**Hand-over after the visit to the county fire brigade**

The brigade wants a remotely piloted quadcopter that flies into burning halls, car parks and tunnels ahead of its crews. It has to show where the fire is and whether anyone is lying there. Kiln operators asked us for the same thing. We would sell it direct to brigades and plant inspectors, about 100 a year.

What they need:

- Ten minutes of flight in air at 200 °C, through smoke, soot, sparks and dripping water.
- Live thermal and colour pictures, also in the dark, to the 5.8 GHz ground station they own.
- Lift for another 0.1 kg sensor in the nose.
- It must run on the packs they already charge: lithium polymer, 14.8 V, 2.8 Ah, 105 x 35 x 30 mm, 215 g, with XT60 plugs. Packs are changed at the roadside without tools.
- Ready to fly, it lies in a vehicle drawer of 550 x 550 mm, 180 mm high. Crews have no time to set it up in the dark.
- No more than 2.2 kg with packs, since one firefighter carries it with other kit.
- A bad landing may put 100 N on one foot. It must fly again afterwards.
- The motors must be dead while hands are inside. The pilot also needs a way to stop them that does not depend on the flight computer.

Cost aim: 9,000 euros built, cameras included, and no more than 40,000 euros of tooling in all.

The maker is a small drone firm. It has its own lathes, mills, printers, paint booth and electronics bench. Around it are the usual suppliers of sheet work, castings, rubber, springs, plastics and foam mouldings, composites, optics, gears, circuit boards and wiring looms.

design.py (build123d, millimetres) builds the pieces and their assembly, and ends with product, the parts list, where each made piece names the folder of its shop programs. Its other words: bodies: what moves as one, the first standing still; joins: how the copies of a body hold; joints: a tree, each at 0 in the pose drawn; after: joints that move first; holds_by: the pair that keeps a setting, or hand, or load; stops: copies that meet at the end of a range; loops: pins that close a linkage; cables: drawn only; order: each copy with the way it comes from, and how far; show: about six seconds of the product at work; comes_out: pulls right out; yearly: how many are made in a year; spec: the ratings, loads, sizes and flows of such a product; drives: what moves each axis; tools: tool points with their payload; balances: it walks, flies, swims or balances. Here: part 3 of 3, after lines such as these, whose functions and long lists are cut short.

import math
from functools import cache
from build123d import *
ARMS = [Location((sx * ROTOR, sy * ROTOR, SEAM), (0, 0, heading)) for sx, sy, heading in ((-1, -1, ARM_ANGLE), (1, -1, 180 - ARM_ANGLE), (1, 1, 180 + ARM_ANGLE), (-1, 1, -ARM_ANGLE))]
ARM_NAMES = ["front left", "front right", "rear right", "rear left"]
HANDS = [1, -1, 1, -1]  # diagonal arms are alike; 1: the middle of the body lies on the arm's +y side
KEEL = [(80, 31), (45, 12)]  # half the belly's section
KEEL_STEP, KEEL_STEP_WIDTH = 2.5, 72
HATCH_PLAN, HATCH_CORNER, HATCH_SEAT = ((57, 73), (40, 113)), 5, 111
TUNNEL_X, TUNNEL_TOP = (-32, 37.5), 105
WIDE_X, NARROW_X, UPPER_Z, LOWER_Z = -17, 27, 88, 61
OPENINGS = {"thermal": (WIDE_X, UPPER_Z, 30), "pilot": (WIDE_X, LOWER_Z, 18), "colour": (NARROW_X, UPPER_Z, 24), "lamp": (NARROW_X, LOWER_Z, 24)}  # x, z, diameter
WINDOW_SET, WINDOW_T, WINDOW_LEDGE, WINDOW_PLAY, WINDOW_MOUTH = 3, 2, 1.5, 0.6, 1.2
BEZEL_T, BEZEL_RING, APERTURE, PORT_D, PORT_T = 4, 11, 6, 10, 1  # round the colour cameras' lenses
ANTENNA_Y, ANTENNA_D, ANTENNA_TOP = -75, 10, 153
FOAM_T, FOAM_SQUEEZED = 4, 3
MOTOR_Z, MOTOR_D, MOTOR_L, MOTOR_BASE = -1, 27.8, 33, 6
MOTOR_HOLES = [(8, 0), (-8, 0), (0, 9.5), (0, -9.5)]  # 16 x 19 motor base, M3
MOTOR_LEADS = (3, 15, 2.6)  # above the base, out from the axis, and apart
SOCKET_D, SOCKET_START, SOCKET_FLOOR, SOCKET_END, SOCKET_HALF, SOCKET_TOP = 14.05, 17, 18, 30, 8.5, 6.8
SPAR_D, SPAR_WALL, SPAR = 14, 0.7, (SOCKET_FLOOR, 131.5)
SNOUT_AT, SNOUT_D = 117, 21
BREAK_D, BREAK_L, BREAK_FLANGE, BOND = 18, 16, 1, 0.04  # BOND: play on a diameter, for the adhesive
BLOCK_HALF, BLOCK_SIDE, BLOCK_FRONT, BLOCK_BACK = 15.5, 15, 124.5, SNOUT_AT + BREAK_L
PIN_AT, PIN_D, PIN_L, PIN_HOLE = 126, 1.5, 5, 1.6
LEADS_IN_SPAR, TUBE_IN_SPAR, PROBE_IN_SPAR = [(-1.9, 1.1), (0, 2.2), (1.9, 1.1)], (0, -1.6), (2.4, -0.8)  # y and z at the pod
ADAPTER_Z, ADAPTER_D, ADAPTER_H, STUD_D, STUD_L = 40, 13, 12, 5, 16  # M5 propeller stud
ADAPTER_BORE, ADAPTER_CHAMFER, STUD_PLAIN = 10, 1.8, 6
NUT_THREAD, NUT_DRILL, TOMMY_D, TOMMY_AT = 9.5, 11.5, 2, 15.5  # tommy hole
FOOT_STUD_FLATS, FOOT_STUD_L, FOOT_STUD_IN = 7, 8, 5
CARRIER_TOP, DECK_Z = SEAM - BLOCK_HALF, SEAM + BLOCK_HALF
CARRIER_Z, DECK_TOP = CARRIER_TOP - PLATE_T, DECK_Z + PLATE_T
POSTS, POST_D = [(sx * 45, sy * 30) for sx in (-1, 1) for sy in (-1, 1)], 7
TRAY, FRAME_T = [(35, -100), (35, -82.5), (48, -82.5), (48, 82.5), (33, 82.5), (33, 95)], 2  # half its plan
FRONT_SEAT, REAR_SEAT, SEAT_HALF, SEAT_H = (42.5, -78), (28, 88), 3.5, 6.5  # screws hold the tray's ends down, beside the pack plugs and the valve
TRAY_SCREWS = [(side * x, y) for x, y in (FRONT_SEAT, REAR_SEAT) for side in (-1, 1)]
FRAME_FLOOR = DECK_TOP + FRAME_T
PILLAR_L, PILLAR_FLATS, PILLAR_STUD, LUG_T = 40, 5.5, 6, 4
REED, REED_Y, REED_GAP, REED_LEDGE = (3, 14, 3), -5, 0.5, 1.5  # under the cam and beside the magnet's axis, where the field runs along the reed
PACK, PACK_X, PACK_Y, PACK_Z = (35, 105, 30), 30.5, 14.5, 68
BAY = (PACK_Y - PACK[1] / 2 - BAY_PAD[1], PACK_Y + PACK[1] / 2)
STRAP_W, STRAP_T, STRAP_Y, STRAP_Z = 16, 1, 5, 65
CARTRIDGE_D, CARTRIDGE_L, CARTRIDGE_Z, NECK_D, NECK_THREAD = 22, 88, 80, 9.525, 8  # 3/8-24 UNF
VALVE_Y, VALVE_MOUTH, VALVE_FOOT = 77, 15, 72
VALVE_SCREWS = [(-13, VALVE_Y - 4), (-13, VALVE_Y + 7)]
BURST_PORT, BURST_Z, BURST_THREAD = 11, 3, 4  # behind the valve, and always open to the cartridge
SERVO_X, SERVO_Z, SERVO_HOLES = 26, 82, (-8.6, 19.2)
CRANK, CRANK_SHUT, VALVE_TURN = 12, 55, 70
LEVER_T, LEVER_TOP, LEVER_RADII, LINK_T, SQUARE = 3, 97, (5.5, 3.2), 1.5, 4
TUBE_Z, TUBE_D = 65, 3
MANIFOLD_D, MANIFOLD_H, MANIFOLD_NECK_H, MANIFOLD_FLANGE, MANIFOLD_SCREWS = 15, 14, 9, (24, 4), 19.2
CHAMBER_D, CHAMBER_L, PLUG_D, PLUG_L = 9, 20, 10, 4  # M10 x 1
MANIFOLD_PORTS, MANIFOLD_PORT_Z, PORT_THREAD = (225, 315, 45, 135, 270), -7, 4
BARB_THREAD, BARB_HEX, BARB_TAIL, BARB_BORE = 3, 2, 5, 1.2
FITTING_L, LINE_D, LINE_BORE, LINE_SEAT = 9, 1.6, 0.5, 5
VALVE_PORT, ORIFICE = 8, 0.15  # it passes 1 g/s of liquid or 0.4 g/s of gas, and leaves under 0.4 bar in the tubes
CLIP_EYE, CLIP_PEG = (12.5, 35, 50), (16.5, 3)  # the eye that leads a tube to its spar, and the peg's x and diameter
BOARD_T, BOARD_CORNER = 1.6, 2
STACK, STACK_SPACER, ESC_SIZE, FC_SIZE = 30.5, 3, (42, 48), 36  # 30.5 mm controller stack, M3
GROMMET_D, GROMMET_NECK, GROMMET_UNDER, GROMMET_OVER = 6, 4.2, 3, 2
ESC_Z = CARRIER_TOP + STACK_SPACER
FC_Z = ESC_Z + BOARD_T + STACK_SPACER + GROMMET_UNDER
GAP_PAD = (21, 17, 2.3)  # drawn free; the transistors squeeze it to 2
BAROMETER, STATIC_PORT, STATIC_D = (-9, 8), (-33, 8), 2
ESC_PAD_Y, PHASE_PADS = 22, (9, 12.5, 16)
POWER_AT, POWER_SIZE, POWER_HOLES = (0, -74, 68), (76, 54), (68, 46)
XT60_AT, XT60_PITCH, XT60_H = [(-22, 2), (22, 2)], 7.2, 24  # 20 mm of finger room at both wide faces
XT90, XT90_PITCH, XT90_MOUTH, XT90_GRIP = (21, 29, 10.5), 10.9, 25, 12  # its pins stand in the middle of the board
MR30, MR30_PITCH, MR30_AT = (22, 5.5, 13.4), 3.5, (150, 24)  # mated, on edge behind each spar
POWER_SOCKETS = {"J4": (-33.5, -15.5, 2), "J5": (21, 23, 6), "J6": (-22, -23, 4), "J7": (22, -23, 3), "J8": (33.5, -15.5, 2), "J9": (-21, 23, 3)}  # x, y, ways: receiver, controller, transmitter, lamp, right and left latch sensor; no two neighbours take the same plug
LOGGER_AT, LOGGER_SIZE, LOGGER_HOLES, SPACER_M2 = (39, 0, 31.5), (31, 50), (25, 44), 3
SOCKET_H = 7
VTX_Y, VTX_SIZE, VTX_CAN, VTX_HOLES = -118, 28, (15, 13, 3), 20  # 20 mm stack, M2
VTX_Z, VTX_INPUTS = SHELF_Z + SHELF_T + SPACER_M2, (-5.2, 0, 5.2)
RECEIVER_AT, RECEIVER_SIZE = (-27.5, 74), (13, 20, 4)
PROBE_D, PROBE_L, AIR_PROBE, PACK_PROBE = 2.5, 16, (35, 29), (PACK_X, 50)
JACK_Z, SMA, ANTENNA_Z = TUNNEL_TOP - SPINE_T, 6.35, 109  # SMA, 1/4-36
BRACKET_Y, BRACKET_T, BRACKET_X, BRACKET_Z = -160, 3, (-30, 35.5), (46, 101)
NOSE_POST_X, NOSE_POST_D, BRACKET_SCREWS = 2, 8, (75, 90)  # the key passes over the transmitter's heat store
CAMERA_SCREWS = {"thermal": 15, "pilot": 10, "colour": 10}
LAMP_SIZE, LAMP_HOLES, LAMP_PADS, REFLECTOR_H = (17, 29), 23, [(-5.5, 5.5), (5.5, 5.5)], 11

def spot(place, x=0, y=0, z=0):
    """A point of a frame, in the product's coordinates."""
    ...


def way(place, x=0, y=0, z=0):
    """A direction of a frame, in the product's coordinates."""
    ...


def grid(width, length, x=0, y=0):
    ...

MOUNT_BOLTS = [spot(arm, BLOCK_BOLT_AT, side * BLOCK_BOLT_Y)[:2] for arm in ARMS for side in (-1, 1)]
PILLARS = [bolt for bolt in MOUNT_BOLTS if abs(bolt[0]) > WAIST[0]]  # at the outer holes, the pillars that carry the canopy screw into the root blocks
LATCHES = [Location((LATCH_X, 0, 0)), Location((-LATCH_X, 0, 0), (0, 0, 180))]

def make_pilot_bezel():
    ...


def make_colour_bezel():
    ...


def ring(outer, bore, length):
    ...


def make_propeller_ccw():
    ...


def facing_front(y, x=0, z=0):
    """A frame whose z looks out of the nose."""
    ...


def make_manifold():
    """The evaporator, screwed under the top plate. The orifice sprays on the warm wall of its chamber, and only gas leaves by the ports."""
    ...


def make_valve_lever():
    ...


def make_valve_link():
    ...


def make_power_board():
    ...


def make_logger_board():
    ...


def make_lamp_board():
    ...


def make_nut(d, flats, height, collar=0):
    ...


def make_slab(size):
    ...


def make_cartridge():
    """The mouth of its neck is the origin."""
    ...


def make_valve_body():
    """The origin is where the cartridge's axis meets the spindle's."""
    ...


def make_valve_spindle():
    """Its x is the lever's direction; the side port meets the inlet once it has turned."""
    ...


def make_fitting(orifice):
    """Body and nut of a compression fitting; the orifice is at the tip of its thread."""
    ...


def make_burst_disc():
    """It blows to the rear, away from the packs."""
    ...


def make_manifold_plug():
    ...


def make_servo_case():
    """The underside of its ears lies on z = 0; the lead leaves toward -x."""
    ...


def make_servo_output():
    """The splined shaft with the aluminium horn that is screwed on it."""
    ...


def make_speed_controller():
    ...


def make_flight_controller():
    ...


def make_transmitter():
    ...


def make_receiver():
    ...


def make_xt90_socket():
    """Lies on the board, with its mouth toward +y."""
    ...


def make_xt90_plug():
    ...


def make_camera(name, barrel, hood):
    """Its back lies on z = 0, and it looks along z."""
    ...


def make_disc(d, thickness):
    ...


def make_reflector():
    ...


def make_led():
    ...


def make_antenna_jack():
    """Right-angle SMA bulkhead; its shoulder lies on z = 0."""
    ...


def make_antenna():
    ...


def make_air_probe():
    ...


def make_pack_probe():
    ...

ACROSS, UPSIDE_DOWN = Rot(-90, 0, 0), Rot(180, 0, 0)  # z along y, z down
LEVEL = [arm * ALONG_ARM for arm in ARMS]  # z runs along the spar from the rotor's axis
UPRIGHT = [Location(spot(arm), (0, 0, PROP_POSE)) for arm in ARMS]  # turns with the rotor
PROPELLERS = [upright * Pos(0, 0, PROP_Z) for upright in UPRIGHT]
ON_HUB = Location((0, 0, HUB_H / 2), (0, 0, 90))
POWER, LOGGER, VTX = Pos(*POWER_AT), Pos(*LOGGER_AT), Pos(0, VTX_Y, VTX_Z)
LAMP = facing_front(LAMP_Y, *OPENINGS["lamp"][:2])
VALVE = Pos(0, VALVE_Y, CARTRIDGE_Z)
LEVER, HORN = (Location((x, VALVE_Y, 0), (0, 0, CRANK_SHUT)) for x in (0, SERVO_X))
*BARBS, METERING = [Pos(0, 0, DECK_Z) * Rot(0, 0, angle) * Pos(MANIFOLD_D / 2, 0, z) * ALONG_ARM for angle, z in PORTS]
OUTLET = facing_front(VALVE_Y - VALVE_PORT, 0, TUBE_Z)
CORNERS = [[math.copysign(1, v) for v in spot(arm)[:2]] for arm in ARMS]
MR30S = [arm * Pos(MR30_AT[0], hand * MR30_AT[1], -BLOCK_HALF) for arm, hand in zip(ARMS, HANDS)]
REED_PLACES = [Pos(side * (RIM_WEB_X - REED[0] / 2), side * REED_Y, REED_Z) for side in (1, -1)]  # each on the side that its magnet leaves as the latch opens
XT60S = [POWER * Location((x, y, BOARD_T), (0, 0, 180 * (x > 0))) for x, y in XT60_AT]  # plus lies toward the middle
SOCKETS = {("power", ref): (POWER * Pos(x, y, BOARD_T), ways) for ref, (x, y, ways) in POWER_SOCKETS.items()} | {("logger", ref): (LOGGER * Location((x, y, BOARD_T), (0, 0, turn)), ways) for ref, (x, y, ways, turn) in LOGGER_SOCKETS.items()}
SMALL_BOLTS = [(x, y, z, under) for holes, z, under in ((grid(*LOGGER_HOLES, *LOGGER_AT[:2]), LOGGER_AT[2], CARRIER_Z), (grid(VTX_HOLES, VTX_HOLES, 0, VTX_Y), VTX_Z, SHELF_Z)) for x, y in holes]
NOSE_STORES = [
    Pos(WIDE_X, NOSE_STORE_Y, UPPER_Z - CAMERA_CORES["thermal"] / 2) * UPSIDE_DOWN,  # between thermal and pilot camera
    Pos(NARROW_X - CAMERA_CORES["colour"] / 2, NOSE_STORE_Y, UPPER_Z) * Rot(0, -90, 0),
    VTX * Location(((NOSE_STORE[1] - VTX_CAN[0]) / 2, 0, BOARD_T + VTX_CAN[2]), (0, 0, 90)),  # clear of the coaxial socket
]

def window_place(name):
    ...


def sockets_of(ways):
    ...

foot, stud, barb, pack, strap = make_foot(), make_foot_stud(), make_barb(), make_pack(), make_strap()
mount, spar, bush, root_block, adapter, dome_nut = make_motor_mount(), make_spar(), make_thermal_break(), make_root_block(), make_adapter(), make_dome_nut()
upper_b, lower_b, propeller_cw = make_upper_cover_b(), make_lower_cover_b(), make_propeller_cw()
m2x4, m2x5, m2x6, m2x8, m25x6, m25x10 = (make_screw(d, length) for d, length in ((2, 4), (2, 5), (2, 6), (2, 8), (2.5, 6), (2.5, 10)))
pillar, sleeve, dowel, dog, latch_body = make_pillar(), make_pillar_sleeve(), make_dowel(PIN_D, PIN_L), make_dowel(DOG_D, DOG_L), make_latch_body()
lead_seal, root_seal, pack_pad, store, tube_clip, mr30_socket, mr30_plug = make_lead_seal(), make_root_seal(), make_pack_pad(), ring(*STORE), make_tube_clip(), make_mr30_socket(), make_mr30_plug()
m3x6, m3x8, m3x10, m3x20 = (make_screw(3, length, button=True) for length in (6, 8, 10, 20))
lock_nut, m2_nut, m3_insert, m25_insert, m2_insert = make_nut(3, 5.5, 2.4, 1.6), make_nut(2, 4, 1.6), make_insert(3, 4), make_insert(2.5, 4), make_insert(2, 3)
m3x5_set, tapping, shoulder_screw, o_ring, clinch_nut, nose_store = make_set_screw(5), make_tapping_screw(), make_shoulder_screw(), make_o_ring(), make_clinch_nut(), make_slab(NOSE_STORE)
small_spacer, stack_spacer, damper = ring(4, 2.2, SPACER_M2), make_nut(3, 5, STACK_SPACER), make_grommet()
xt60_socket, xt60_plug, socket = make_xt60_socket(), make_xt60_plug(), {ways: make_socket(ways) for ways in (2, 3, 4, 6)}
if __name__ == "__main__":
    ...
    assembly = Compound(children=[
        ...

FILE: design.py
        *[place * make_propeller_ccw() for place in PROPELLERS[1::2]],  # Propeller CCW
        *[place * propeller_cw for place in PROPELLERS[::2]],  # Propeller CW
        *[place * ON_HUB * dome_nut for place in PROPELLERS[::2]],  # Dome nut CW
        *[place * ON_HUB * dome_nut for place in PROPELLERS[1::2]],  # Dome nut CCW
        *[level * Pos(0, 0, SPAR[0]) * spar for level in LEVEL],  # Spar
        *[level * Pos(0, 0, SNOUT_AT) * bush for level in LEVEL],  # Thermal break
        *[level * Pos(0, 0, SNOUT_AT - BREAK_FLANGE - FOAM_T) * root_seal for level in LEVEL],  # Root seal
        *[level * Pos(0, 0, SPAR[1] - FOAM_T) * lead_seal for level in LEVEL],  # Lead seal
        *[arm * root_block for arm in ARMS],  # Root block
        *[arm * Pos(PIN_AT, 0, SPAR_D / 2 - SPAR_WALL) * dowel for arm in ARMS],  # Spar pin
        *[place * m3x6 for place in [*(Pos(x, y, CARRIER_Z) * UPSIDE_DOWN for x, y in MOUNT_BOLTS), *(Pos(x, y, DECK_TOP) for x, y in MOUNT_BOLTS if (x, y) not in PILLARS)]],  # Mount bolt
        *[place * mr30_socket for place in MR30S],  # Motor socket
        *[place * mr30_plug for place in MR30S],  # Motor plug
        *[Pos(x, y, DECK_Z) * m3_insert for x, y in POSTS],  # Post insert
        *[Pos(x, y, FRAME_FLOOR) * m3x8 for x, y in POSTS],  # Frame screw
        *[Pos(x, y, DECK_Z) * UPSIDE_DOWN * clinch_nut for x, y in TRAY_SCREWS],  # Tray nut
        *[Pos(x, y, DECK_TOP + SEAT_H) * m3x10 for x, y in TRAY_SCREWS],  # Tray screw
        Pos(0, 0, CARRIER_TOP) * make_slab(GAP_PAD),  # Gap pad-1
        Pos(0, 0, ESC_Z) * make_speed_controller(),  # Speed controller-1

        Pos(0, 0, FC_Z) * make_flight_controller(),  # Flight controller-1
        *[Pos(x, y, CARRIER_Z) * UPSIDE_DOWN * m3x20 for x, y in grid(STACK, STACK)],  # Stack screw
        *[Pos(x, y, z) * stack_spacer for z in (CARRIER_TOP, ESC_Z + BOARD_T) for x, y in grid(STACK, STACK)],  # Stack spacer
        *[Pos(x, y, FC_Z) * damper for x, y in grid(STACK, STACK)],  # Stack damper
        *[Pos(x, y, FC_Z + BOARD_T + GROMMET_OVER) * lock_nut for x, y in grid(STACK, STACK)],  # Stack nut
        Pos(*STATIC_PORT, KEEL[-1][1] + KEEL_STEP) * ring(STATIC_D, 1.5, PROBE_L),  # Static port-1
        LOGGER * make_logger_board(),  # Logger board-1
        VTX * make_transmitter(),  # Video transmitter-1
        *[Pos(x, y, z + BOARD_T) * m2x8 for x, y, z, _ in SMALL_BOLTS],  # Board screw
        *[Pos(x, y, z - SPACER_M2) * small_spacer for x, y, z, _ in SMALL_BOLTS],  # Board spacer
        *[Pos(x, y, under) * UPSIDE_DOWN * m2_nut for x, y, _, under in SMALL_BOLTS],  # Board nut
        POWER * make_power_board(),  # Power board-1
        *[POWER * Pos(x, y) * m25_insert for x, y in grid(*POWER_HOLES)],  # Power board insert
        *[POWER * Pos(x, y, BOARD_T) * m25x6 for x, y in grid(*POWER_HOLES)],  # Power board screw
        *[place * xt60_socket for place in XT60S],  # XT60 socket
        *[place * xt60_plug for place in XT60S],  # XT60 plug
        POWER * Pos(0, 0, BOARD_T) * make_xt90_socket(),  # XT90 socket-1
        POWER * Pos(0, 0, BOARD_T) * make_xt90_plug(),  # XT90 plug-1
        *[place * socket[2] for place in sockets_of(2)],  # Two-way socket
        *[place * socket[3] for place in sockets_of(3)],  # Three-way socket
        *[place * socket[4] for place in sockets_of(4)],  # Four-way socket
        *[place * socket[6] for place in sockets_of(6)],  # Six-way socket
        *[Pos(side * PACK_X, PACK_Y, PACK_Z) * pack for side in (-1, 1)],  # Battery pack
        *[Pos(side * PACK_X, STRAP_Y) * strap for side in (-1, 1)],  # Battery strap
        *[Pos(side * PACK_X, BAY[0], PACK_Z) * pack_pad for side in (-1, 1)],  # Pack pad
        Pos(*RECEIVER_AT, FRAME_FLOOR) * make_receiver(),  # Radio receiver-1
        Pos(0, ANTENNA_Y, JACK_Z) * make_antenna_jack(),  # Antenna jack-1
        Pos(0, ANTENNA_Y, TUNNEL_TOP) * make_nut(SMA, 8, 2),  # Antenna nut-1
        Pos(0, ANTENNA_Y, ANTENNA_Z) * make_antenna(),  # Antenna-1
        Pos(*AIR_PROBE, KEEL[-1][1]) * make_air_probe(),  # Air thermocouple-1
        Pos(*PACK_PROBE, FRAME_FLOOR) * make_pack_probe(),  # Pack thermocouple-1
        Pos(0, 0, DECK_Z) * make_manifold(),  # Manifold-1
        *[Pos(side * MANIFOLD_SCREWS / 2, 0, DECK_TOP) * m2x5 for side in (-1, 1)],  # Manifold screw
        *[place * barb for place in BARBS],  # Hose barb
        METERING * make_fitting(ORIFICE),  # Metering fitting-1
        OUTLET * make_fitting(BARB_BORE),  # Line fitting-1
        Pos(0, 0, DECK_Z - MANIFOLD_H) * make_manifold_plug(),  # Manifold plug-1
        *[Location((sx * CLIP_PEG[0], sy * CLIP_EYE[1], DECK_Z), (0, 0, 90 - 90 * sx)) * tube_clip for sx, sy in CORNERS],  # Tube clip
        VALVE * Pos(0, BURST_PORT, BURST_Z) * ACROSS * make_burst_disc(),  # Burst disc-1
        VALVE * make_valve_body(),  # Valve body-1
        LEVER * Pos(0, 0, CARTRIDGE_Z) * make_valve_spindle(),  # Valve spindle-1
        *[Pos(x, y, VALVE_FOOT) * m3_insert for x, y in VALVE_SCREWS],  # Valve insert
        *[Pos(x, y, VALVE_FOOT + 2.5) * m3x6 for x, y in VALVE_SCREWS],  # Valve screw
        facing_front(VALVE_Y - VALVE_MOUTH + NECK_THREAD, 0, CARTRIDGE_Z) * make_cartridge(),  # CO2 cartridge-1
        LEVER * Pos(0, 0, LEVER_TOP - LEVER_T) * make_valve_lever(),  # Valve lever-1
        LEVER * Pos(0, 0, LEVER_TOP) * ring(5, 2.2, 0.3),  # Lever washer-1
        LEVER * Pos(0, 0, LEVER_TOP + 0.3) * m2x4,  # Lever screw-1
        Pos(*spot(LEVER, CRANK, 0, LEVER_TOP + 0.15)) * make_valve_link(),  # Valve link-1
        *[crank * Pos(CRANK, 0, LEVER_TOP) * shoulder_screw for crank in (LEVER, HORN)],  # Link screw
        Pos(SERVO_X, VALVE_Y, SERVO_Z) * make_servo_case(),  # Servo case-1
        HORN * Pos(0, 0, SERVO_Z) * make_servo_output(),  # Servo horn-1
        *[Pos(SERVO_X + x, VALVE_Y, SERVO_Z + 2.5) * tapping for x in SERVO_HOLES],  # Servo screw
        *[Pos(NOSE_POST_X, BRACKET_Y + BRACKET_T, z) * ACROSS * m3x8 for z in BRACKET_SCREWS],  # Bracket screw
        *[Pos(NOSE_POST_X, BRACKET_Y, z) * ACROSS * m3_insert for z in BRACKET_SCREWS],  # Bracket insert
        facing_front(BRACKET_Y, *OPENINGS["thermal"][:2]) * make_camera("thermal", 20, 25),  # Thermal camera-1
        facing_front(BRACKET_Y, *OPENINGS["pilot"][:2]) * make_camera("pilot", 12, 14),  # Pilot camera-1
        facing_front(BRACKET_Y, *OPENINGS["colour"][:2]) * make_camera("colour", 14, 16),  # Colour camera-1
        *[facing_front(BRACKET_Y + BRACKET_T, *OPENINGS[name][:2]) * Pos(side * pitch / 2, 0) * UPSIDE_DOWN * m2x6 for name, pitch in CAMERA_SCREWS.items() for side in (-1, 1)],  # Camera screw
        *[place * nose_store for place in NOSE_STORES],  # Nose heat store
        LAMP * make_lamp_board(),  # Lamp board-1
        LAMP * Pos(0, 0, BOARD_T) * make_led(),  # Lamp LED-1
        LAMP * Pos(0, 0, BOARD_T) * make_reflector(),  # Reflector-1
        *[LAMP * Pos(0, side * LAMP_HOLES / 2) * m2_insert for side in (-1, 1)],  # Lamp insert
        *[LAMP * Pos(0, side * LAMP_HOLES / 2, BOARD_T) * m2x5 for side in (-1, 1)],  # Lamp screw
        window_place("thermal") * make_disc(OPENINGS["thermal"][2] - WINDOW_PLAY, WINDOW_T),  # Thermal window-1
        window_place("lamp") * make_disc(OPENINGS["lamp"][2] - WINDOW_PLAY, WINDOW_T),  # Lamp window-1
        window_place("pilot") * make_pilot_bezel(),  # Pilot bezel-1
        window_place("colour") * make_colour_bezel(),  # Colour bezel-1
        *[window_place(name) * make_disc(PORT_D, PORT_T) for name in ("pilot", "colour")],  # Lens window
    ])


# ======== The product

UP, DOWN, FORE, AFT, RIGHT, LEFT = (0, 0, 1), (0, 0, -1), (0, -1, 0), (0, 1, 0), (1, 0, 0), (-1, 0, 0)


def copies(name, count=1, group=0):
    """The names of the group-th set of count copies."""
    return [f"{name}-{group * count + k + 1}" for k in range(count)]


def handed(name, arm, hands=("A", "B")):
    return f"{name} {hands[arm % 2]}-{arm // 2 + 1}"


def made(folder, material, finish, **more):
    return {"folder": folder, "material": material, "finish": finish, **more}


def bought(name, material, finish, grams, **more):
    return {"bought": name, "material": material, "finish": finish, "grams": grams, **more}


def thread(male, d, pitch, start, end):
    return {"male": male, "d": d, "pitch": pitch, "from": start, "to": end}


def put(names, source=None, travel=30):
    return {"put": [names] if isinstance(names, str) else names} | ({"from": source, "travel": travel} if source else {})


def camera(name, title, grams):
    return bought(title, "aluminium and glass", "black plastic", grams, threads=[thread(False, 2, 0.4, (s * CAMERA_SCREWS[name] / 2, 0, 0), (s * CAMERA_SCREWS[name] / 2, 0, 4.5)) for s in (-1, 1)])


WHITE, NYLON = "#e9ebf2 plastic", "#2b2b2e plastic"
MOTOR = "high-temperature brushless outrunner motor 2216, 1100 KV, 14.8 V 20 A, shaft 4, 240 C windings, Sm2Co17 magnets, fluorinated grease, PTFE leads, type K bead in its windings"  # only the front right motor's bead is read
VALVE_UNIT = "CO2 cartridge valve, 3/8-24 UNF with piercing pin, 70 deg plug, M3 outlet, M5 relief port, 300 bar"
M3_STUB = [thread(True, 3, 0.5, (0, 0, 0), (0, 0, -BARB_THREAD))]
SERVO = "hobby servo micro 13 g, metal gears, 5 V, 0.18 N m, aluminium horn"
STANDARD = {
    "ISO2338 1.5x5": ["Spar pin"], "ISO7089 M2": ["Lever washer"],
    "ISO4762 M2x4": ["Lever screw", "Lock screw"], "ISO4762 M2x5": ["Manifold screw", "Lamp screw"], "ISO4762 M2x6": ["Camera screw"], "ISO4762 M2x8": ["Board screw"],
    "ISO4762 M2.5x6": ["Power board screw"], "ISO4762 M2.5x10": ["Clamp screw"], "ISO4026 M3x5": ["Adapter screw"], "TAPPING 2.2x9.5": ["Latch screw", "Servo screw"],
    "ISO7380 M3x6": ["Motor screw", "Valve screw", "Mount bolt"], "ISO7380 M3x8": ["Frame screw", "Bracket screw"], "ISO7380 M3x10": ["Canopy screw", "Tray screw"], "ISO7380 M3x20": ["Stack screw"],
    "ISO10511 M3": ["Stack nut"], "ISO4032 M2": ["Board nut"], "CLINCH M3": ["Tray nut"],
    "INSERT M3x4": ["Post insert", "Valve insert", "Bracket insert"], "INSERT M2.5x4": ["Power board insert"], "INSERT M2x3": ["Lamp insert"],
}
pieces = {
    **{name: made(name.lower().replace(" ", "_"), material, finish) for material, finish, names in (
        ("foam", WHITE, ["Body shell", "Belly", "Chin", "Hatch", "Wide panel", "Narrow panel", "Upper arm cover A", "Upper arm cover B", "Lower arm cover A", "Lower arm cover B"]),
        ("silicone", "#f2dc0a plastic", ["Foot"]),
        ("PPS-GF40", "#232326 plastic", ["Propeller CW", "Propeller CCW"]),
        ("PA12", NYLON, ["Lower frame", "Upper frame", "Canopy frame", "Nose bracket", "Tube clip", "Latch cam"]),
        ("resin", "#141416 plastic", ["Latch knob", "Latch body", "Pilot bezel", "Colour bezel"]),
        ("resin", WHITE, ["Vent cowl"]),
        ("felt", "black felt", ["Vent filter"]),
        ("foam", "grey rubber", ["Hatch gasket", "Antenna seal", "Root seal", "Lead seal", "Pack pad"]),
        ("aluminium 5052-H32", "aluminium", ["Carrier", "Top plate", "Valve lever", "Valve link"]),
        ("aluminium 6061-T6", "aluminium", ["Spar", "Manifold", "Motor mount", "Root block"]),
        ("aluminium 7075-T6", "polished aluminium", ["Propeller adapter CW", "Propeller adapter CCW", "Dome nut CW", "Dome nut CCW"]),
        ("phenolic laminate", "#b59a68 plastic", ["Thermal break"]),
        ("FR4", "green", ["Power board", "Logger board"]),
        ("FR4", "white", ["Lamp board"]),
    ) for name in names},
    **{name: {"bought": standard} for standard, names in STANDARD.items() for name in names},
    "Hub pin": bought("grooved pin ISO 8745 2 x 6, grooved over half its length, stainless", "stainless steel", "stainless steel", 0.14),
    "Foot stud": bought("hexagon standoff M4 x 8, male-female, stud 5, 7 across flats, aluminium", "aluminium", "aluminium", 0.9, threads=[thread(True, 4, 0.7, (0, 0, 0), (0, 0, FOOT_STUD_IN))]),
    "Latch O-ring": {"bought": "ORING 7x2", "material": "silicone"},
    "Pillar": bought("hexagon standoff M3 x 40, male-female, stud 6, 5.5 across flats, aluminium", "aluminium", "aluminium", 2.8, threads=[thread(True, 3, 0.5, (0, 0, 0), (0, 0, -PILLAR_STUD)), thread(False, 3, 0.5, (0, 0, PILLAR_L), (0, 0, PILLAR_L - 8))]),
    "Pillar sleeve": bought("heat-shrink sleeve 8 x 33, wall 0.4", "polyethylene", "black plastic", 0.27, flexible=True),
    "Motor base": bought(MOTOR, "aluminium 7075", "black anodised", 11, threads=[thread(False, 3, 0.5, (x, y, 0), (x, y, MOTOR_BASE - 0.5)) for x, y in MOTOR_HOLES]),
    "Motor windings": bought(MOTOR, "copper on silicon steel", "copper", 29),
    "Motor bell": bought(MOTOR, "aluminium and steel", "grey anodised", 27),
    "Speed controller": bought("four-channel brushless speed controller, 4 x 45 A, 14.8 V, current sensor, 30.5 mm", "FR4", "#1c1c22 plastic", 16),
    "Flight controller": bought("flight controller with gyroscope and ported barometer, 5 V, 30.5 mm", "FR4", "#1f2f5c plastic", 9),
    "Video transmitter": bought("video transmitter 5.8 GHz with three-camera switch, 5 V 2.5 W, 20 mm", "FR4", "#7a1f1f plastic", 8),
    "Radio receiver": bought("radio control receiver 2.4 GHz with ceramic antenna, 5 V", "FR4", "black plastic", 2),
    "Stack spacer": bought("threaded hexagon spacer M3 x 3, 5 across flats, aluminium", "aluminium", "aluminium", 0.12, threads=[thread(False, 3, 0.5, (0, 0, 0), (0, 0, STACK_SPACER))]),
    "Stack damper": bought("damping grommet M3 for a board 1.6 thick, silicone", "silicone", "#2f6fd0 plastic", 0.14),
    "Gap pad": bought("thermal gap pad 21 x 17 x 2.3, silicone, 3 W/m K", "silicone", "#8d9bb0 plastic", 2.2),
    "Heat store": bought("phase-change heat store, ring 32 x 9 x 8, erythritol in graphite, foil-sealed, melts at 118 C, 2.3 kJ", "graphite composite", "#c9ccd2 plastic", 8.2),
    "Nose heat store": bought("phase-change heat store, slab 24 x 16 x 9.4, sodium acetate trihydrate in graphite, foil-sealed, melts at 58 C, 1 kJ", "graphite composite", "#c9ccd2 plastic", 4.7),
    "Static port": bought("stainless capillary tube 2 x 0.25 x 16", "stainless steel", "stainless steel", 0.17),
    "Latch magnet": bought("samarium-cobalt disc magnet 3 x 1.5", "samarium cobalt", "nickel", 0.09),
    "Latch sensor": bought("reed switch sensor 14 x 3 x 3, normally open, 10 to 15 AT, 30 V 0.5 A", "pa6", "black plastic", 0.3),
    "Board spacer": bought("round spacer M2 x 3, bore 2.2, outside 4, nylon", "pa6", "natural white nylon", 0.03),
    "XT60 socket": bought("XT60 board socket, 60 A", "pa6 and brass", "#e8b50c plastic", 3.5),
    "XT60 plug": bought("XT60 plug on the pack's leads, 60 A", "pa6 and brass", "#e8b50c plastic", 3.5),
    "XT90 socket": bought("XT90 board socket, right angle, 90 A", "pa6 and brass", "#e8b50c plastic", 7),
    "XT90 plug": bought("XT90 plug on the speed controller's leads, 90 A", "pa6 and brass", "#e8b50c plastic", 6.5),
    "Motor socket": bought("MR30 socket, three poles, 30 A", "pa6 and brass", "#e8b50c plastic", 1.1),
    "Motor plug": bought("MR30 plug on the motor's leads, three poles, 30 A", "pa6 and brass", "#e8b50c plastic", 1.1),
    **{f"{word}-way socket": bought(f"JST GH socket with plug, {ways} ways", "pa6 and brass", "white plastic", 0.1 * ways) for word, ways in (("Two", 2), ("Three", 3), ("Four", 4), ("Six", 6))},
    "Battery pack": bought("lithium polymer battery pack 4S, 14.8 V, 2.8 Ah, 25 C, with protection board and thermistor", "lithium polymer", "#24324f plastic", 215),
    "Battery strap": bought("hook-and-loop battery strap 16 x 160", "fabric", "#b02020 plastic", 2.5, flexible=True),
    "Antenna jack": bought("SMA bulkhead jack, right angle, on its coaxial lead", "brass", "gold", 4, threads=[thread(True, SMA, 0.706, (0, 0, 0), (0, 0, 11))]),
    "Antenna nut": bought("SMA nut 1/4-36", "brass", "gold", 0.4, threads=[thread(False, SMA, 0.706, (0, 0, 0), (0, 0, 2))]),
    "Antenna": bought("stub antenna 5.8 GHz, SMA, PEEK radome", "peek and brass", "#141416 plastic", 6, threads=[thread(False, SMA, 0.706, (0, 0, 0), (0, 0, 5))]),
    "Air thermocouple": bought("type K thermocouple probe 2.5 x 16, exposed junction 5 long, wires 0.2, glass-braided lead", "stainless steel", "stainless steel", 0.6),
    "Pack thermocouple": bought("type K thermocouple surface pad, glass-braided lead", "polyimide", "#c9822b plastic", 0.4),
    "Hose barb": bought("hose barb fitting M3, hose 2 mm, straight, brass", "brass", "brass", 0.5, threads=M3_STUB),
    "Line fitting": bought("compression fitting M3, tube 1.6, stainless, 300 bar", "stainless steel", "stainless steel", 1.3, threads=M3_STUB),
    "Metering fitting": bought("compression fitting M3 with filter and 0.15 orifice, tube 1.6, stainless, 300 bar", "stainless steel", "stainless steel", 1.3, threads=M3_STUB),
    "Burst disc": bought("burst disc in its holder M5, opens at 200 bar, brass", "brass", "brass", 1.5, threads=[thread(True, 5, 0.8, (0, 0, 0), (0, 0, 0.6 - BURST_THREAD))]),
    "Manifold plug": bought("hexagon socket plug M10 x 1, 4 long, aluminium", "aluminium", "aluminium", 0.7, threads=[thread(True, PLUG_D, 1, (0, 0, 0), (0, 0, PLUG_L))]),
    "Valve body": bought(VALVE_UNIT, "aluminium", "#b3261e anodised", 13, threads=[thread(False, NECK_D, 1.058, (0, -VALVE_MOUTH, 0), (0, NECK_THREAD - VALVE_MOUTH, 0)), thread(False, 5, 0.8, *[(0, BURST_PORT - y, BURST_Z) for y in (0, BURST_THREAD)]), thread(False, 3, 0.5, *[(0, y - VALVE_PORT, TUBE_Z - CARTRIDGE_Z) for y in (0, PORT_THREAD)])]),
    "Valve spindle": bought(VALVE_UNIT, "stainless steel", "stainless steel", 3.4, threads=[thread(False, 2, 0.4, (0, 0, LEVER_TOP - CARTRIDGE_Z - 0.2), (0, 0, LEVER_TOP - CARTRIDGE_Z - 7))]),
    "CO2 cartridge": bought("CO2 cartridge 16 g, threaded 3/8-24 UNF", "steel", "zinc steel", 58, threads=[thread(True, NECK_D, 1.058, (0, 0, 0), (0, 0, NECK_THREAD + 2))]),
    "Servo case": bought(SERVO, "pa6, glass-filled", "black plastic", 12.7),
    "Servo horn": bought(SERVO, "aluminium", "#d9a21b anodised", 1.4, threads=[thread(False, 2, 0.4, (CRANK, 0, LEVER_TOP - SERVO_Z), (CRANK, 0, LEVER_TOP - SERVO_Z - LEVER_T))]),
    "Link screw": bought("shoulder screw 3 x 1.8, M2", "stainless steel", "stainless steel", 0.4, threads=[thread(True, 2, 0.4, (0, 0, 0), (0, 0, -2.5))]),
    "Thermal camera": camera("thermal", "thermal camera core 640 x 512 with germanium lens, 5 V 1 W", 28),
    "Pilot camera": camera("pilot", "colour camera 14 mm, wide angle, 5 V 0.6 W", 5),
    "Colour camera": camera("colour", "colour camera 14 mm with low-light lens, 5 V 0.6 W", 9),
    "Lamp LED": bought("power LED 3535, white, 1 W", "ceramic", "white", 0.05),
    "Reflector": bought("LED reflector 20 mm", "aluminium", "white", 1),
    "Thermal window": bought("infrared window 29.4 x 2, germanium-arsenic-selenium glass, coated, clear at 8 to 12 um up to 250 C", "chalcogenide glass", "#5b595d paint", 6),  # plain germanium turns opaque above 100 C
    "Lens window": bought("borosilicate window 10 x 1", "glass", "clear", 0.2),
    "Lamp window": bought("borosilicate window 23.4 x 2", "glass", "clear", 1.9),
}
for spin in ("CW", "CCW"):
    hand = {"left": True} if spin == "CW" else {}
    pieces[f"Propeller adapter {spin}"]["threads"] = [thread(True, STUD_D, 0.8, (0, 0, ADAPTER_H + STUD_L), (0, 0, ADAPTER_H + STUD_PLAIN)) | hand]
    pieces[f"Dome nut {spin}"]["threads"] = [thread(False, STUD_D, 0.8, (0, 0, 0), (0, 0, NUT_THREAD)) | hand]

bodies = {
    "frame": ["Carrier-1"],
    "hatch": ["Hatch-1", "Hatch gasket-1", *copies("Latch body", 2), *copies("Latch O-ring", 2)],
    **{f"{side} latch": [f"{name}-{k}" for name in ("Latch knob", "Latch cam", "Latch screw", "Latch magnet")] for k, side in ((1, "right"), (2, "left"))},
    "horn": ["Servo horn-1", "Link screw-2"],
    "link": ["Valve link-1"],
    "spindle": ["Valve spindle-1", "Valve lever-1", "Lever washer-1", "Lever screw-1", "Link screw-1"],
}
joints, drives, joins, arm_steps, cover_steps, rotor_steps = [], [], [], [], [], []
for i, (arm, name) in enumerate(zip(ARMS, ARM_NAMES)):
    own = lambda piece, count=1: copies(piece, count, i)
    one = lambda piece: own(piece)[0]
    propeller, stud_holder, cap = (handed(piece, i, ("CW", "CCW")) for piece in ("Propeller", "Propeller adapter", "Dome nut"))
    upper, lower = handed("Upper arm cover", i), handed("Lower arm cover", i)
    inward, outward, sideways = way(arm, x=1), way(arm, x=-1), way(arm, y=1)
    bodies[f"{name} rotor"] = [one("Motor bell"), stud_holder, one("Adapter screw"), *own("Hub pin", 2), cap, propeller]
    joints.append({"name": f"{name} rotor", "type": "hinge", "on": "frame", "moves": f"{name} rotor", "at": spot(arm), "axis": UP})
    drives.append({"joint": f"{name} rotor", "by": [one("Motor windings"), one("Motor bell")], "rated": 0.12, "peak": 0.165, "speed": 97700, "brake": False})  # 0.0087 N m/A at 14.5 and 20 A, less 5% for iron and bearings
    joins += [[a, b, "press"] for a, b in (*((pin_name, stud_holder) for pin_name in own("Hub pin", 2)), (one("Motor plug"), one("Motor socket")))]
    joins += [[one(a), one(b), how] for a, b, how in (
        ("Motor mount", "Spar", "clamp"), ("Foot", "Foot stud", "overmould"),
        ("Root block", "Thermal break", "glue"), ("Thermal break", "Spar", "glue"), ("Spar pin", "Root block", "glue"), ("Root seal", "Thermal break", "glue"), ("Lead seal", "Spar", "glue"),
    )]
    joins += [[upper, lower, "glue"], [one("Motor socket"), "Carrier-1", "glue"], [one("Tube clip"), "Top plate-1", "glue"]]
    joins.append([one("Heat store"), lower, "glue"])  # bedded in silicone; the cover presses it on the mount, with thermal paste between
    arm_steps += [
        {"group": f"{name} arm", "steps": [
            put(one("Root block")), put(one("Thermal break"), outward), put(one("Spar"), outward), put(one("Spar pin"), UP), put(one("Root seal"), outward, 110),
            put(one("Motor mount"), outward), put(one("Lock screw"), DOWN), put(one("Clamp screw"), sideways),
            put([one("Motor base"), one("Motor windings"), one("Motor bell")], UP), put(own("Motor screw", 4), DOWN), put(one("Lead seal"), inward),
        ]},
        put(f"@{name} arm", UP, 60), put(own("Mount bolt", 2), DOWN), put(one("Motor socket"), UP), put(one("Motor plug"), outward, 8),
    ]
    cover_steps += [
        {"group": f"{name} lower cover", "steps": [put(lower), put(one("Heat store"), UP)]}, put(f"@{name} lower cover", DOWN),
        {"group": f"{name} foot", "steps": [put(one("Foot stud")), put(one("Foot"), DOWN)]}, put(f"@{name} foot", DOWN), put(upper, UP, 60),
    ]
    rotor_steps += [{"group": f"{name} adapter", "steps": [put(stud_holder), put(own("Hub pin", 2), UP)]}, put(f"@{name} adapter", UP), put(one("Adapter screw"), way(UPRIGHT[i], x=1)), put(propeller, UP), put(cap, UP)]

SOCKET_NAMES = {key: f"{ {2: 'Two', 3: 'Three', 4: 'Four', 6: 'Six'}[ways]}-way socket-{sockets_of(ways).index(place) + 1}" for key, (place, ways) in SOCKETS.items()}
on_board = lambda board: [name for (which, _), name in SOCKET_NAMES.items() if which == board]
joins += [[a, b, "glue"] for a, b in (
    ("Lower frame-1", "Belly-1"), ("Canopy frame-1", "Body shell-1"), ("Canopy frame-1", "Chin-1"), ("Chin-1", "Body shell-1"), ("Vent cowl-1", "Body shell-1"), ("Vent filter-1", "Vent cowl-1"),
    *((panel_name, piece) for panel_name in ("Wide panel-1", "Narrow panel-1") for piece in ("Body shell-1", "Chin-1")),
    ("Thermal window-1", "Wide panel-1"), ("Pilot bezel-1", "Wide panel-1"), ("Colour bezel-1", "Narrow panel-1"), ("Lamp window-1", "Narrow panel-1"),
    ("Latch body-1", "Hatch-1"), ("Latch body-2", "Hatch-1"), ("Hatch gasket-1", "Hatch-1"), ("Antenna seal-1", "Canopy frame-1"), ("Lens window-1", "Pilot bezel-1"), ("Lens window-2", "Colour bezel-1"),
    ("Air thermocouple-1", "Belly-1"), ("Pack thermocouple-1", "Upper frame-1"), ("Radio receiver-1", "Upper frame-1"), ("Reflector-1", "Lamp board-1"),
    ("Latch magnet-1", "Latch cam-1"), ("Latch magnet-2", "Latch cam-2"), ("Latch sensor-1", "Canopy frame-1"), ("Latch sensor-2", "Canopy frame-1"), ("Static port-1", "Belly-1"), ("Pack pad-1", "Upper frame-1"), ("Pack pad-2", "Upper frame-1"),
    ("Gap pad-1", "Carrier-1"), ("Nose heat store-1", "Thermal camera-1"), ("Nose heat store-1", "Pilot camera-1"), ("Nose heat store-2", "Colour camera-1"), ("Nose heat store-3", "Video transmitter-1"),  # with thermal adhesive
    ("Body shell-1", "Belly-1"),  # silicone sealant, as between the arm covers and behind the chin; a blade parts it for service
)]
joins += [[name, board, "solder"] for board, names in (("Power board-1", [*on_board("power"), *copies("XT60 socket", 2), "XT90 socket-1"]), ("Logger board-1", on_board("logger")), ("Lamp board-1", ["Lamp LED-1"])) for name in names]
joins += [[name, host, "press"] for host, names in (("Lower frame-1", copies("Post insert", 4)), ("Upper frame-1", copies("Power board insert", 4) + copies("Valve insert", 2)), ("Canopy frame-1", copies("Bracket insert", 2)), ("Nose bracket-1", copies("Lamp insert", 2))) for name in names]
joins += [[name, "Top plate-1", "press"] for name in copies("Tray nut", 4)]
joins += [[f"Pillar sleeve-{k}", f"Pillar-{k + 2}", "press"] for k in (1, 2)]
for k in (1, 2):
    joins += [[f"XT60 plug-{k}", f"XT60 socket-{k}", "press"], [f"Battery strap-{k}", f"Battery pack-{k}", "tie"], [f"Battery strap-{k}", "Upper frame-1", "tie"]]
joins.append(["XT90 plug-1", "XT90 socket-1", "press"])


def cable(d, finish, *points):
    return {"d": d, "finish": finish, "through": [["frame", at, heading] for at, heading in points]}


def through_spar(arm, hand, y, z):
    """A lead's way from the pod to the seal. The bundle makes a quarter turn, from the motor's level row to the plug's upright one."""
    return [(spot(arm * Rot(-hand * twist, 0, 0), x, -hand * y, z), way(arm, x=1)) for x, twist in ((SOCKET_END, 0), ((SOCKET_END + SNOUT_AT) / 2, 45), (SNOUT_AT, 90), (BLOCK_BACK, 90))]


def plug_top(board, ref):
    return spot(SOCKETS[board, ref][0], z=SOCKET_H)


RED, BLACK, GREY, PTFE, BRAID = "red rubber", "black rubber", "grey rubber", "white plastic", "#3f8f4f plastic"
ESC_TOP, FC_SIDE, VTX_TOP = ESC_Z + BOARD_T + 1, FC_Z + BOARD_T + 1.5, VTX_Z + BOARD_T + 5
cables = []
for side, socket_place in zip((-1, 1), XT60S):  # pack leads, 14 AWG
    for pole, colour in ((1, RED), (-1, BLACK)):
        x, y, z = spot(socket_place, pole * XT60_PITCH / 2, 0, XT60_H)
        cables.append(cable(3.2, colour, ((x + 2 * side, PACK_Y - PACK[1] / 2, 88), (0, -0.35, 1)), ((x, y + 14.5, z + 14.5), FORE), ((x, y, z), DOWN)))
for side, colour in ((-1, BLACK), (1, RED)):  # to the speed controller, 12 AWG
    x, y, z = spot(POWER, side * XT90_PITCH / 2, XT90_MOUTH + XT90_GRIP, BOARD_T + XT90[2] / 2)
    cables.append(cable(4, colour, ((x, y, z), AFT), ((x, y + 13, z - 13), DOWN), ((side * 3, -ESC_PAD_Y, ESC_TOP), DOWN)))
for arm, hand, (sx, sy), barb_place, mr30 in zip(ARMS, HANDS, CORNERS, BARBS, MR30S):
    for k, (pad_x, (y, z)) in enumerate(zip(PHASE_PADS, LEADS_IN_SPAR)):  # phase leads, 18 AWG: motor to plug, and socket to speed controller
        pole, inward = MR30[2] / 2 + MR30_PITCH * (k - 1), way(arm, x=1)
        start = spot(arm, MOTOR_LEADS[1], -hand * MOTOR_LEADS[2] * (k - 1), MOTOR_Z + MOTOR_LEADS[0])
        turn = spot(arm, (BLOCK_BACK + MR30_AT[0]) / 2, hand * (MR30_AT[1] + z) / 2, (y + pole - BLOCK_HALF) / 2)
        cables.append(cable(2, BLACK, (start, inward), *through_spar(arm, hand, y, z), (turn, way(arm, y=hand, z=-0.4)), (spot(mr30, z=pole), inward)))
        cables.append(cable(2, BLACK, (spot(mr30, MR30[0], 0, pole), inward), ((sx * pad_x, sy * (ESC_PAD_Y + 1.8), ESC_TOP + 0.2), (-0.5 * sx, -sy, 0))))
    x, y, z = CLIP_EYE  # coolant for the motor; the tube is laced to the leads, and ends before the motor's base
    in_spar = [(at, way(arm, x=-1)) for at, _ in reversed(through_spar(arm, hand, *TUBE_IN_SPAR))]
    cables.append(cable(TUBE_D, PTFE, (spot(barb_place, z=BARB_HEX + BARB_TAIL), way(barb_place, z=1)), *[((sx * x, sy * (y + past), z), (0, sy, 0)) for past in (-3, 3)], *in_spar, (spot(arm, SOCKET_FLOOR + 1, *TUBE_IN_SPAR), way(arm, x=-1))))
cables += [
    cable(LINE_D, "stainless steel", (spot(OUTLET, z=FITTING_L), FORE), (spot(METERING, z=FITTING_L), FORE)),  # pressure line, stainless tube 1.6 x 0.55
    cable(TUBE_D, PTFE, (spot(BARBS[4], z=BARB_HEX + BARB_TAIL), FORE), ((0, -46, TUBE_Z), FORE), ((0, TRAY[0][1] - 3, TUBE_Z), FORE)),  # coolant for transmitter and nose
    cable(3, "#d8dde6 plastic", ((BAROMETER[0] - 2, BAROMETER[1], FC_SIDE + 0.5), LEFT), ((-22, BAROMETER[1], FC_SIDE + 0.5), LEFT), ((*STATIC_PORT, KEEL[-1][1] + KEEL_STEP + PROBE_L), DOWN)),  # outside air for the barometer
    cable(2, GREY, (plug_top("power", "J5"), UP), ((13, -44, 86), (-0.6, 0.8, 0)), ((9.8, -31, 76), DOWN), ((9.5, -29.5, 56), DOWN), ((7, -FC_SIZE / 2, FC_SIDE), AFT)),
    cable(1.5, GREY, (plug_top("power", "J6"), UP), ((-11, -102, 86), (0.9, -0.45, 0)), ((0, VTX_Y + 11, VTX_TOP), DOWN)),
    cable(1.2, GREY, (spot(REED_PLACES[0], 0, -REED[1] / 2, REED[2] / 2), FORE), ((50, -48, 102), (-0.3, -1, -0.2)), ((41, -80, 91), (-0.4, -1, -0.4)), (plug_top("power", "J8"), DOWN)),
    cable(1.2, GREY, (spot(REED_PLACES[1], 0, -REED[1] / 2, REED[2] / 2), FORE), ((-50.5, -38, 97), (0.2, -1, -0.4)), ((-36, -48, 89), (1, -0.1, -0.5)), (plug_top("power", "J9"), DOWN)),
    cable(1, GREY, ((RECEIVER_AT[0] - 1.5, RECEIVER_AT[1] - RECEIVER_SIZE[1] / 2, FRAME_FLOOR + 0.65), FORE), ((RECEIVER_AT[0] - 1.5, -46, FRAME_FLOOR + 0.65), FORE), ((-31, -60, 64.5), (-0.6, -0.8, 0)), ((-43, -73, 72), (0, -0.4, 1)), ((-39, -84, 84), (0.7, -0.7, 0)), (plug_top("power", "J4"), DOWN)),

    cable(1.2, GREY, ((-FC_SIZE / 2, 0, FC_SIDE), LEFT), ((-25.2, 0, 38.4), DOWN), ((-ESC_SIZE[0] / 2, 0, ESC_TOP + 0.5), RIGHT)),
    cable(1.5, GREY, ((FC_SIZE / 2, 0, FC_SIDE), RIGHT), ((32, -10, 48), (0.6, -0.8, 0)), (plug_top("logger", "J1"), DOWN)),
    cable(1.5, GREY, ((-7, FC_SIZE / 2, FC_SIDE), AFT), ((-19, 25, 46.5), (-0.8, 0.1, 0.5)), ((-25.5, 29, 59), (0, 0.45, 0.9)), ((RECEIVER_AT[0] + 2, 38, 64.7), AFT), ((RECEIVER_AT[0] + 2, RECEIVER_AT[1] - RECEIVER_SIZE[1] / 2, 64.7), AFT)),
    cable(1.2, "#c9651b plastic", ((SERVO_X - 6.1, VALVE_Y, SERVO_Z - 11.9), LEFT), ((15, VALVE_Y, SERVO_Z - 11.9), LEFT), ((9, 70.5, 68), FORE), ((7, 52, 64), FORE), ((8, 35, 58.5), (0.3, -0.7, -0.6)), ((28, 23, 49), (1, -0.2, 0)), (plug_top("logger", "J2"), DOWN)),
    cable(1, BRAID, (spot(ARMS[1], MOTOR_LEADS[1], PROBE_IN_SPAR[0], MOTOR_Z + 1.3), way(ARMS[1], x=1)), *through_spar(ARMS[1], HANDS[1], *PROBE_IN_SPAR), (spot(ARMS[1], BLOCK_BACK + 7, -7, 5), way(ARMS[1], y=-1)), ((52, -40, 49), AFT), ((52, -19, 48), AFT), (plug_top("logger", "J3"), DOWN)),
    cable(1, BRAID, ((PACK_PROBE[0], PACK_PROBE[1] - PROBE_L / 2, 64.7), FORE), ((PACK_PROBE[0], 35, 64.5), FORE), ((33, 22, 57), (0.3, -0.8, -0.5)), ((45, 5, 49), (0.7, -0.6, -0.3)), (plug_top("logger", "J4"), DOWN)),
    cable(1, BRAID, ((*AIR_PROBE, KEEL[-1][1] + PROBE_L), UP), ((AIR_PROBE[0], AIR_PROBE[1] - 1, 42), (0, -0.2, 1)), ((42, 19, 53), (0.7, -0.7, 0)), (plug_top("logger", "J5"), DOWN)),
    cable(1.5, BLACK, ((WIDE_X, BRACKET_Y, LOWER_Z), AFT), ((WIDE_X, BRACKET_Y + 4, LOWER_Z), AFT), ((-16, -148, 67), (0.2, 0.55, 0.8)), ((-10, -136, 73), (0.6, 0.8, 0)), ((VTX_INPUTS[0], VTX_Y - 11, VTX_TOP), DOWN)),
    cable(1.5, BLACK, ((WIDE_X, BRACKET_Y, UPPER_Z), AFT), ((WIDE_X, BRACKET_Y + 8, UPPER_Z), AFT), ((VTX_INPUTS[1], VTX_Y - 11, VTX_TOP), DOWN)),
    cable(1.5, BLACK, ((NARROW_X, BRACKET_Y, UPPER_Z), AFT), ((NARROW_X, BRACKET_Y + 8, UPPER_Z), AFT), ((VTX_INPUTS[2], VTX_Y - 11, VTX_TOP), DOWN)),
    cable(1.8, "#c79a6b plastic", ((-11, VTX_Y, VTX_TOP), UP), ((-3.5, -105, 91), (0.3, 0.7, 0.6)), ((0, ANTENNA_Y - 9, JACK_Z - 5), AFT)),
    *[cable(1.2, colour, (spot(LAMP, x, y), AFT), (spot(LAMP, x, y, -25), AFT), ((POWER_SOCKETS["J7"][0] + x / 3, -105, 84), AFT), (spot(SOCKETS["power", "J7"][0], math.copysign(1.25, x), 0, SOCKET_H), DOWN)) for (x, y), colour in zip(LAMP_PADS, (RED, BLACK))],
]

# Every thread in metal without a lock nut, but those of dome nuts, feet and cartridge, gets high-temperature threadlocker; the gas fittings get thread sealant.
# A motor's leads and its coolant tube are drawn through the spar as the motor is seated; the plug is soldered on once the lead seal is in.
# The speed controller's leads are soldered on the bench, and end in plugs; the tray's leads are plugged before the belly shuts the sides.
# The pressure line is made up in the valve's fitting on the bench; the valve is then lowered behind its place and slid forward, so that the line enters the metering fitting.
# Service: the hatch opens on packs, cartridge and valve. With the seam's sealant cut, four screws free the canopy with the nose, four the belly, and four the tray once the valve is off;
#   an arm then slides out after its four screws, its plug and its tube. With their sealant cut, an arm's covers come off after its propeller adapter and foot, and bare the motor's screws.
order = [
    put("Carrier-1"), put(copies("Stack screw", 4), DOWN), put(copies("Stack spacer", 4), UP), put("Gap pad-1", UP), put("Speed controller-1", UP), put(copies("Stack spacer", 4, 1), UP),
    {"group": "flight controller", "steps": [put("Flight controller-1"), put(copies("Stack damper", 4), UP)]}, put("@flight controller", UP), put(copies("Stack nut", 4), UP),
    {"group": "logger", "steps": [put("Logger board-1"), put(on_board("logger"), UP)]},
    put(copies("Board spacer", 4), UP), put("@logger", UP), put(copies("Board screw", 4), UP), put(copies("Board nut", 4), DOWN),
    *arm_steps,
    {"group": "manifold", "steps": [put("Manifold-1"), put("Manifold plug-1", DOWN), *[put(f"Hose barb-{k + 1}", way(place, z=1)) for k, place in enumerate(BARBS)]]},
    {"group": "deck", "steps": [put("Top plate-1"), put(copies("Tray nut", 4), DOWN), put("@manifold", DOWN), put(copies("Manifold screw", 2), UP), put("Metering fitting-1", AFT), put(copies("Tube clip", 4), DOWN)]},
    put("@deck", UP, 40), put(copies("Mount bolt", 4, 2), UP), put(copies("Pillar", 4), UP), put(copies("Pillar sleeve", 2), UP, 40),
    {"group": "power", "steps": [put("Power board-1"), put([*on_board("power"), *copies("XT60 socket", 2), "XT90 socket-1"], UP)]},
    {"group": "valve", "steps": [put(["Valve body-1", "Valve spindle-1"]), put("Line fitting-1", FORE), put("Burst disc-1", AFT), put("Valve lever-1", UP), put("Lever washer-1", UP), put("Lever screw-1", UP)]},
    {"group": "tray", "steps": [
        put("Upper frame-1"), put(copies("Power board insert", 4) + copies("Valve insert", 2), UP), put("@power", UP), put(copies("Power board screw", 4), UP),
        put(["Radio receiver-1", "Pack thermocouple-1", *copies("Pack pad", 2)], UP),
    ]},
    put("@tray", UP, 50), put(copies("Tray screw", 4), UP), put("XT90 plug-1", AFT, 12), put(["Servo case-1", "Servo horn-1"], UP), put(copies("Servo screw", 2), UP),
    {"put": ["@valve"], "path": [(0, LINE_SEAT + 1, 0), (0, 0, 30)]}, put(copies("Valve screw", 2), UP), put("Valve link-1", UP), put(copies("Link screw", 2), UP),
    *cover_steps,
    {"group": "belly", "steps": [put("Belly-1"), put("Lower frame-1", UP), put(copies("Post insert", 4), UP), put(["Air thermocouple-1", "Static port-1"], UP)]},
    put("@belly", DOWN, 60), put(copies("Frame screw", 4), UP, 50),
    {"group": "vent", "steps": [put("Vent cowl-1"), put("Vent filter-1", DOWN)]},
    *[{"group": f"{name.lower()} port", "steps": [put(f"{name} bezel-1"), put(f"Lens window-{k}", AFT)]} for k, name in ((1, "Pilot"), (2, "Colour"))],
    {"group": "wide panel", "steps": [put("Wide panel-1"), put("Thermal window-1", FORE), put("@pilot port", FORE)]},
    {"group": "narrow panel", "steps": [put("Narrow panel-1"), put("Lamp window-1", FORE), put("@colour port", FORE)]},
    {"group": "nose", "steps": [
        put("Nose bracket-1"), put(copies("Lamp insert", 2), FORE), put(["Thermal camera-1", "Pilot camera-1", "Colour camera-1"], FORE), put(copies("Camera screw", 6), AFT),
        put("Lamp board-1", FORE), put("Lamp LED-1", FORE), put(copies("Lamp screw", 2), FORE), put("Reflector-1", FORE),
        put(copies("Board spacer", 4, 1), UP), put("Video transmitter-1", UP), put(copies("Board screw", 4, 1), UP), put(copies("Board nut", 4, 1), DOWN),
        put("Nose heat store-1", LEFT), put(["Nose heat store-2", "Nose heat store-3"], UP),
    ]},
    {"group": "canopy frame", "steps": [put("Canopy frame-1"), put(copies("Bracket insert", 2), AFT), put("Latch sensor-1", LEFT), put("Latch sensor-2", RIGHT)]},
    {"group": "canopy", "steps": [
        put("Body shell-1"), put("@canopy frame", DOWN, 80), put("Chin-1", DOWN), put("@vent", UP), put("@wide panel", FORE), put("@narrow panel", FORE),
        {"put": ["@nose"], "path": [(0, 74, 0), (0, 0, -70)]}, put(copies("Bracket screw", 2), AFT), put("Antenna jack-1", DOWN, 80), put("Antenna nut-1", UP), put("Antenna seal-1", UP),
    ]},
    put("@canopy", UP, 90), put(copies("Canopy screw", 4), UP, 40),
    *rotor_steps,
    put("Antenna-1", UP), {"put": ["CO2 cartridge-1"], "path": [(0, -NECK_THREAD - 0.5, 0), (0, 0, 70)]},
    put(copies("Battery pack", 2), UP, 70), {"put": copies("Battery strap", 2), "in_place": "tied"}, put(copies("XT60 plug", 2), UP, 60),
    {"group": "hatch", "steps": [put("Hatch-1"), put(["Hatch gasket-1", *copies("Latch body", 2)], DOWN), put(copies("Latch O-ring", 2), UP), put(copies("Latch knob", 2), UP, 40), put(copies("Latch cam", 2), DOWN), put([*copies("Latch magnet", 2), *copies("Latch screw", 2)], DOWN)]},
    put("@hatch", UP, 60),
]

product = {
    "name": "Heat-resistant inspection quadcopter",
    "yearly": 100,
    "pieces": pieces,
    "bodies": bodies,
    "joins": joins,
    "joints": [
        *joints,
        {"name": "hatch", "type": "slide", "on": "frame", "moves": "hatch", "at": (0, 0, HATCH_SEAT), "axis": UP, "range": [0, 55], "comes_out": True, "holds_by": "hand", "after": {"right latch": 90, "left latch": 90}},
        *[{"name": f"{side} latch", "type": "hinge", "on": "hatch", "moves": f"{side} latch", "at": spot(latch, z=HATCH_SEAT), "axis": UP, "range": [0, 90], "holds_by": [f"Latch O-ring-{k}", f"Latch knob-{k}"]} for k, side, latch in zip((1, 2), ("right", "left"), LATCHES)],
        {"name": "coolant servo", "type": "hinge", "on": "frame", "moves": "horn", "at": spot(HORN, z=SERVO_Z + 9), "axis": UP, "range": [0, VALVE_TURN]},
        {"name": "link", "type": "hinge", "on": "horn", "moves": "link", "at": spot(HORN, CRANK, 0, LEVER_TOP + 1), "axis": UP},
        {"name": "valve", "type": "hinge", "on": "frame", "moves": "spindle", "at": spot(VALVE), "axis": UP},
    ],
    "loops": [{"between": ["link", "spindle"], "at": spot(LEVER, CRANK, 0, LEVER_TOP + 1), "axis": UP}],
    "stops": [{"joint": f"{side} latch", "at": angle, "between": [f"Latch cam-{k}", f"Latch body-{k}"]} for k, side in ((1, "right"), (2, "left")) for angle in (0, 90)],
    "drives": [*drives, {"joint": "coolant servo", "by": ["Servo case-1", "Servo horn-1"], "rated": 0.06, "peak": 0.18, "speed": 600, "brake": False}],
    "tools": [{"on": "Nose bracket-1", "at": (0, BRACKET_Y, UPPER_Z), "payload_kg": 0.1}],
    "balances": True,
    # 14.8 V, 21 A in hover (27 A in hot air), and 80 A at the controller's limit: two packs in parallel, each through 14 AWG leads,
    #   an XT60 plug (the isolator) and a 40 A fuse on the power board; from there through two drive switches in series, an XT90 plug and two 12 AWG leads
    #   to the speed controller (4 x 45 A, current sensor), and through an MR30 plug and three 18 AWG phase leads, which run in the spar, to each motor (20 A).
    # 5 V, 3 A: fused converter on the power board, ahead of the drive switches. Six-way lead to the flight controller (supply, drives live, lamp, video control);
    #   from it a flat lead to the speed controller, one to the receiver and one to the logger board, which feeds and pulses the servo.
    #   Four-way lead to the video transmitter, which feeds the three cameras and, by coaxial lead, the antenna. Two wires to the lamp, 0.22 A.
    #   These two leads and the latch sensors' unplug at the power board when the canopy comes off.
    # 3.3 V, 20 mA: regulator on the logger board, for the amplifiers of the motor, pack and air thermocouples.
    # Stop: each latch has its own drive switch of two P-channel transistors. It conducts only while that latch is shut (its magnet closes its latch
    #   sensor) and the receiver's own on/off output is on; neither passes through the flight controller. So the packs are plugged and the hatch is latched with
    #   the drives dead, the pilot arms from afar, and the radio's stop switch or a quarter turn of either knob takes the supply off all four motors.
    # Coolant: the servo opens the valve for 0.2 s every 5 to 8 s. A steel line leads the liquid to the orifice in the manifold, where it boils off and cools
    #   the top plate; PTFE tubes lead the gas to the nose, where it leaves by the cowl, and through each spar to its motor, where it leaves round the shaft
    #   and drives smoke out of the pod. A full cartridge has 57 bar at 20 C and 200 at 55 C,
    #   where the burst disc opens; valve, line and fittings bear 300.
    # Heat: each motor's loss stays in its pod, in motor, mount and heat store, and the thermal break keeps most of it from the body.
    #   In the nose, three stores take up the loss of cameras and transmitter, and what comes in through the windows. The logger calls for
    #   a landing at 55 C on the packs or 200 C in the windings; before the next flight the body cools with its hatch off, and the stores freeze again.
    "cables": cables,
    "order": order,
    "show": [
        {"light": True, "seconds": 0.5},
        {"move": {"coolant servo": VALVE_TURN, **{f"{name} rotor": -hand * 360 for name, hand in zip(ARM_NAMES, HANDS)}}, "seconds": 1.5},
        {"move": {f"{name} rotor": -hand * 3600 for name, hand in zip(ARM_NAMES, HANDS)}, "seconds": 3.5, "steady": True},
        {"move": {"coolant servo": 0, **{f"{name} rotor": -hand * 3960 for name, hand in zip(ARM_NAMES, HANDS)}}, "seconds": 1},
    ],
    "spec": {
        "grams": 1800,
        "volts": 14.8, "watts": 400, "run_hours": 0.17,
        "loads": [{"on": f"Propeller adapter {spin}-1", "newtons": 13, "way": UP} for spin in ("CW", "CCW")],
        "flows": [
            {"of": "carbon dioxide", "bar": 200, "in": spot(VALVE, y=-6), "out": spot(OUTLET, z=2), "open": {"coolant servo": VALVE_TURN}, "shut": {"coolant servo": 0}, "bore": LINE_BORE},
            {"of": "carbon dioxide", "bar": 0.4, "in": (0, 0, TUBE_Z), "out": spot(BARBS[0], z=BARB_HEX), "bore": 1},
        ],
    },
}
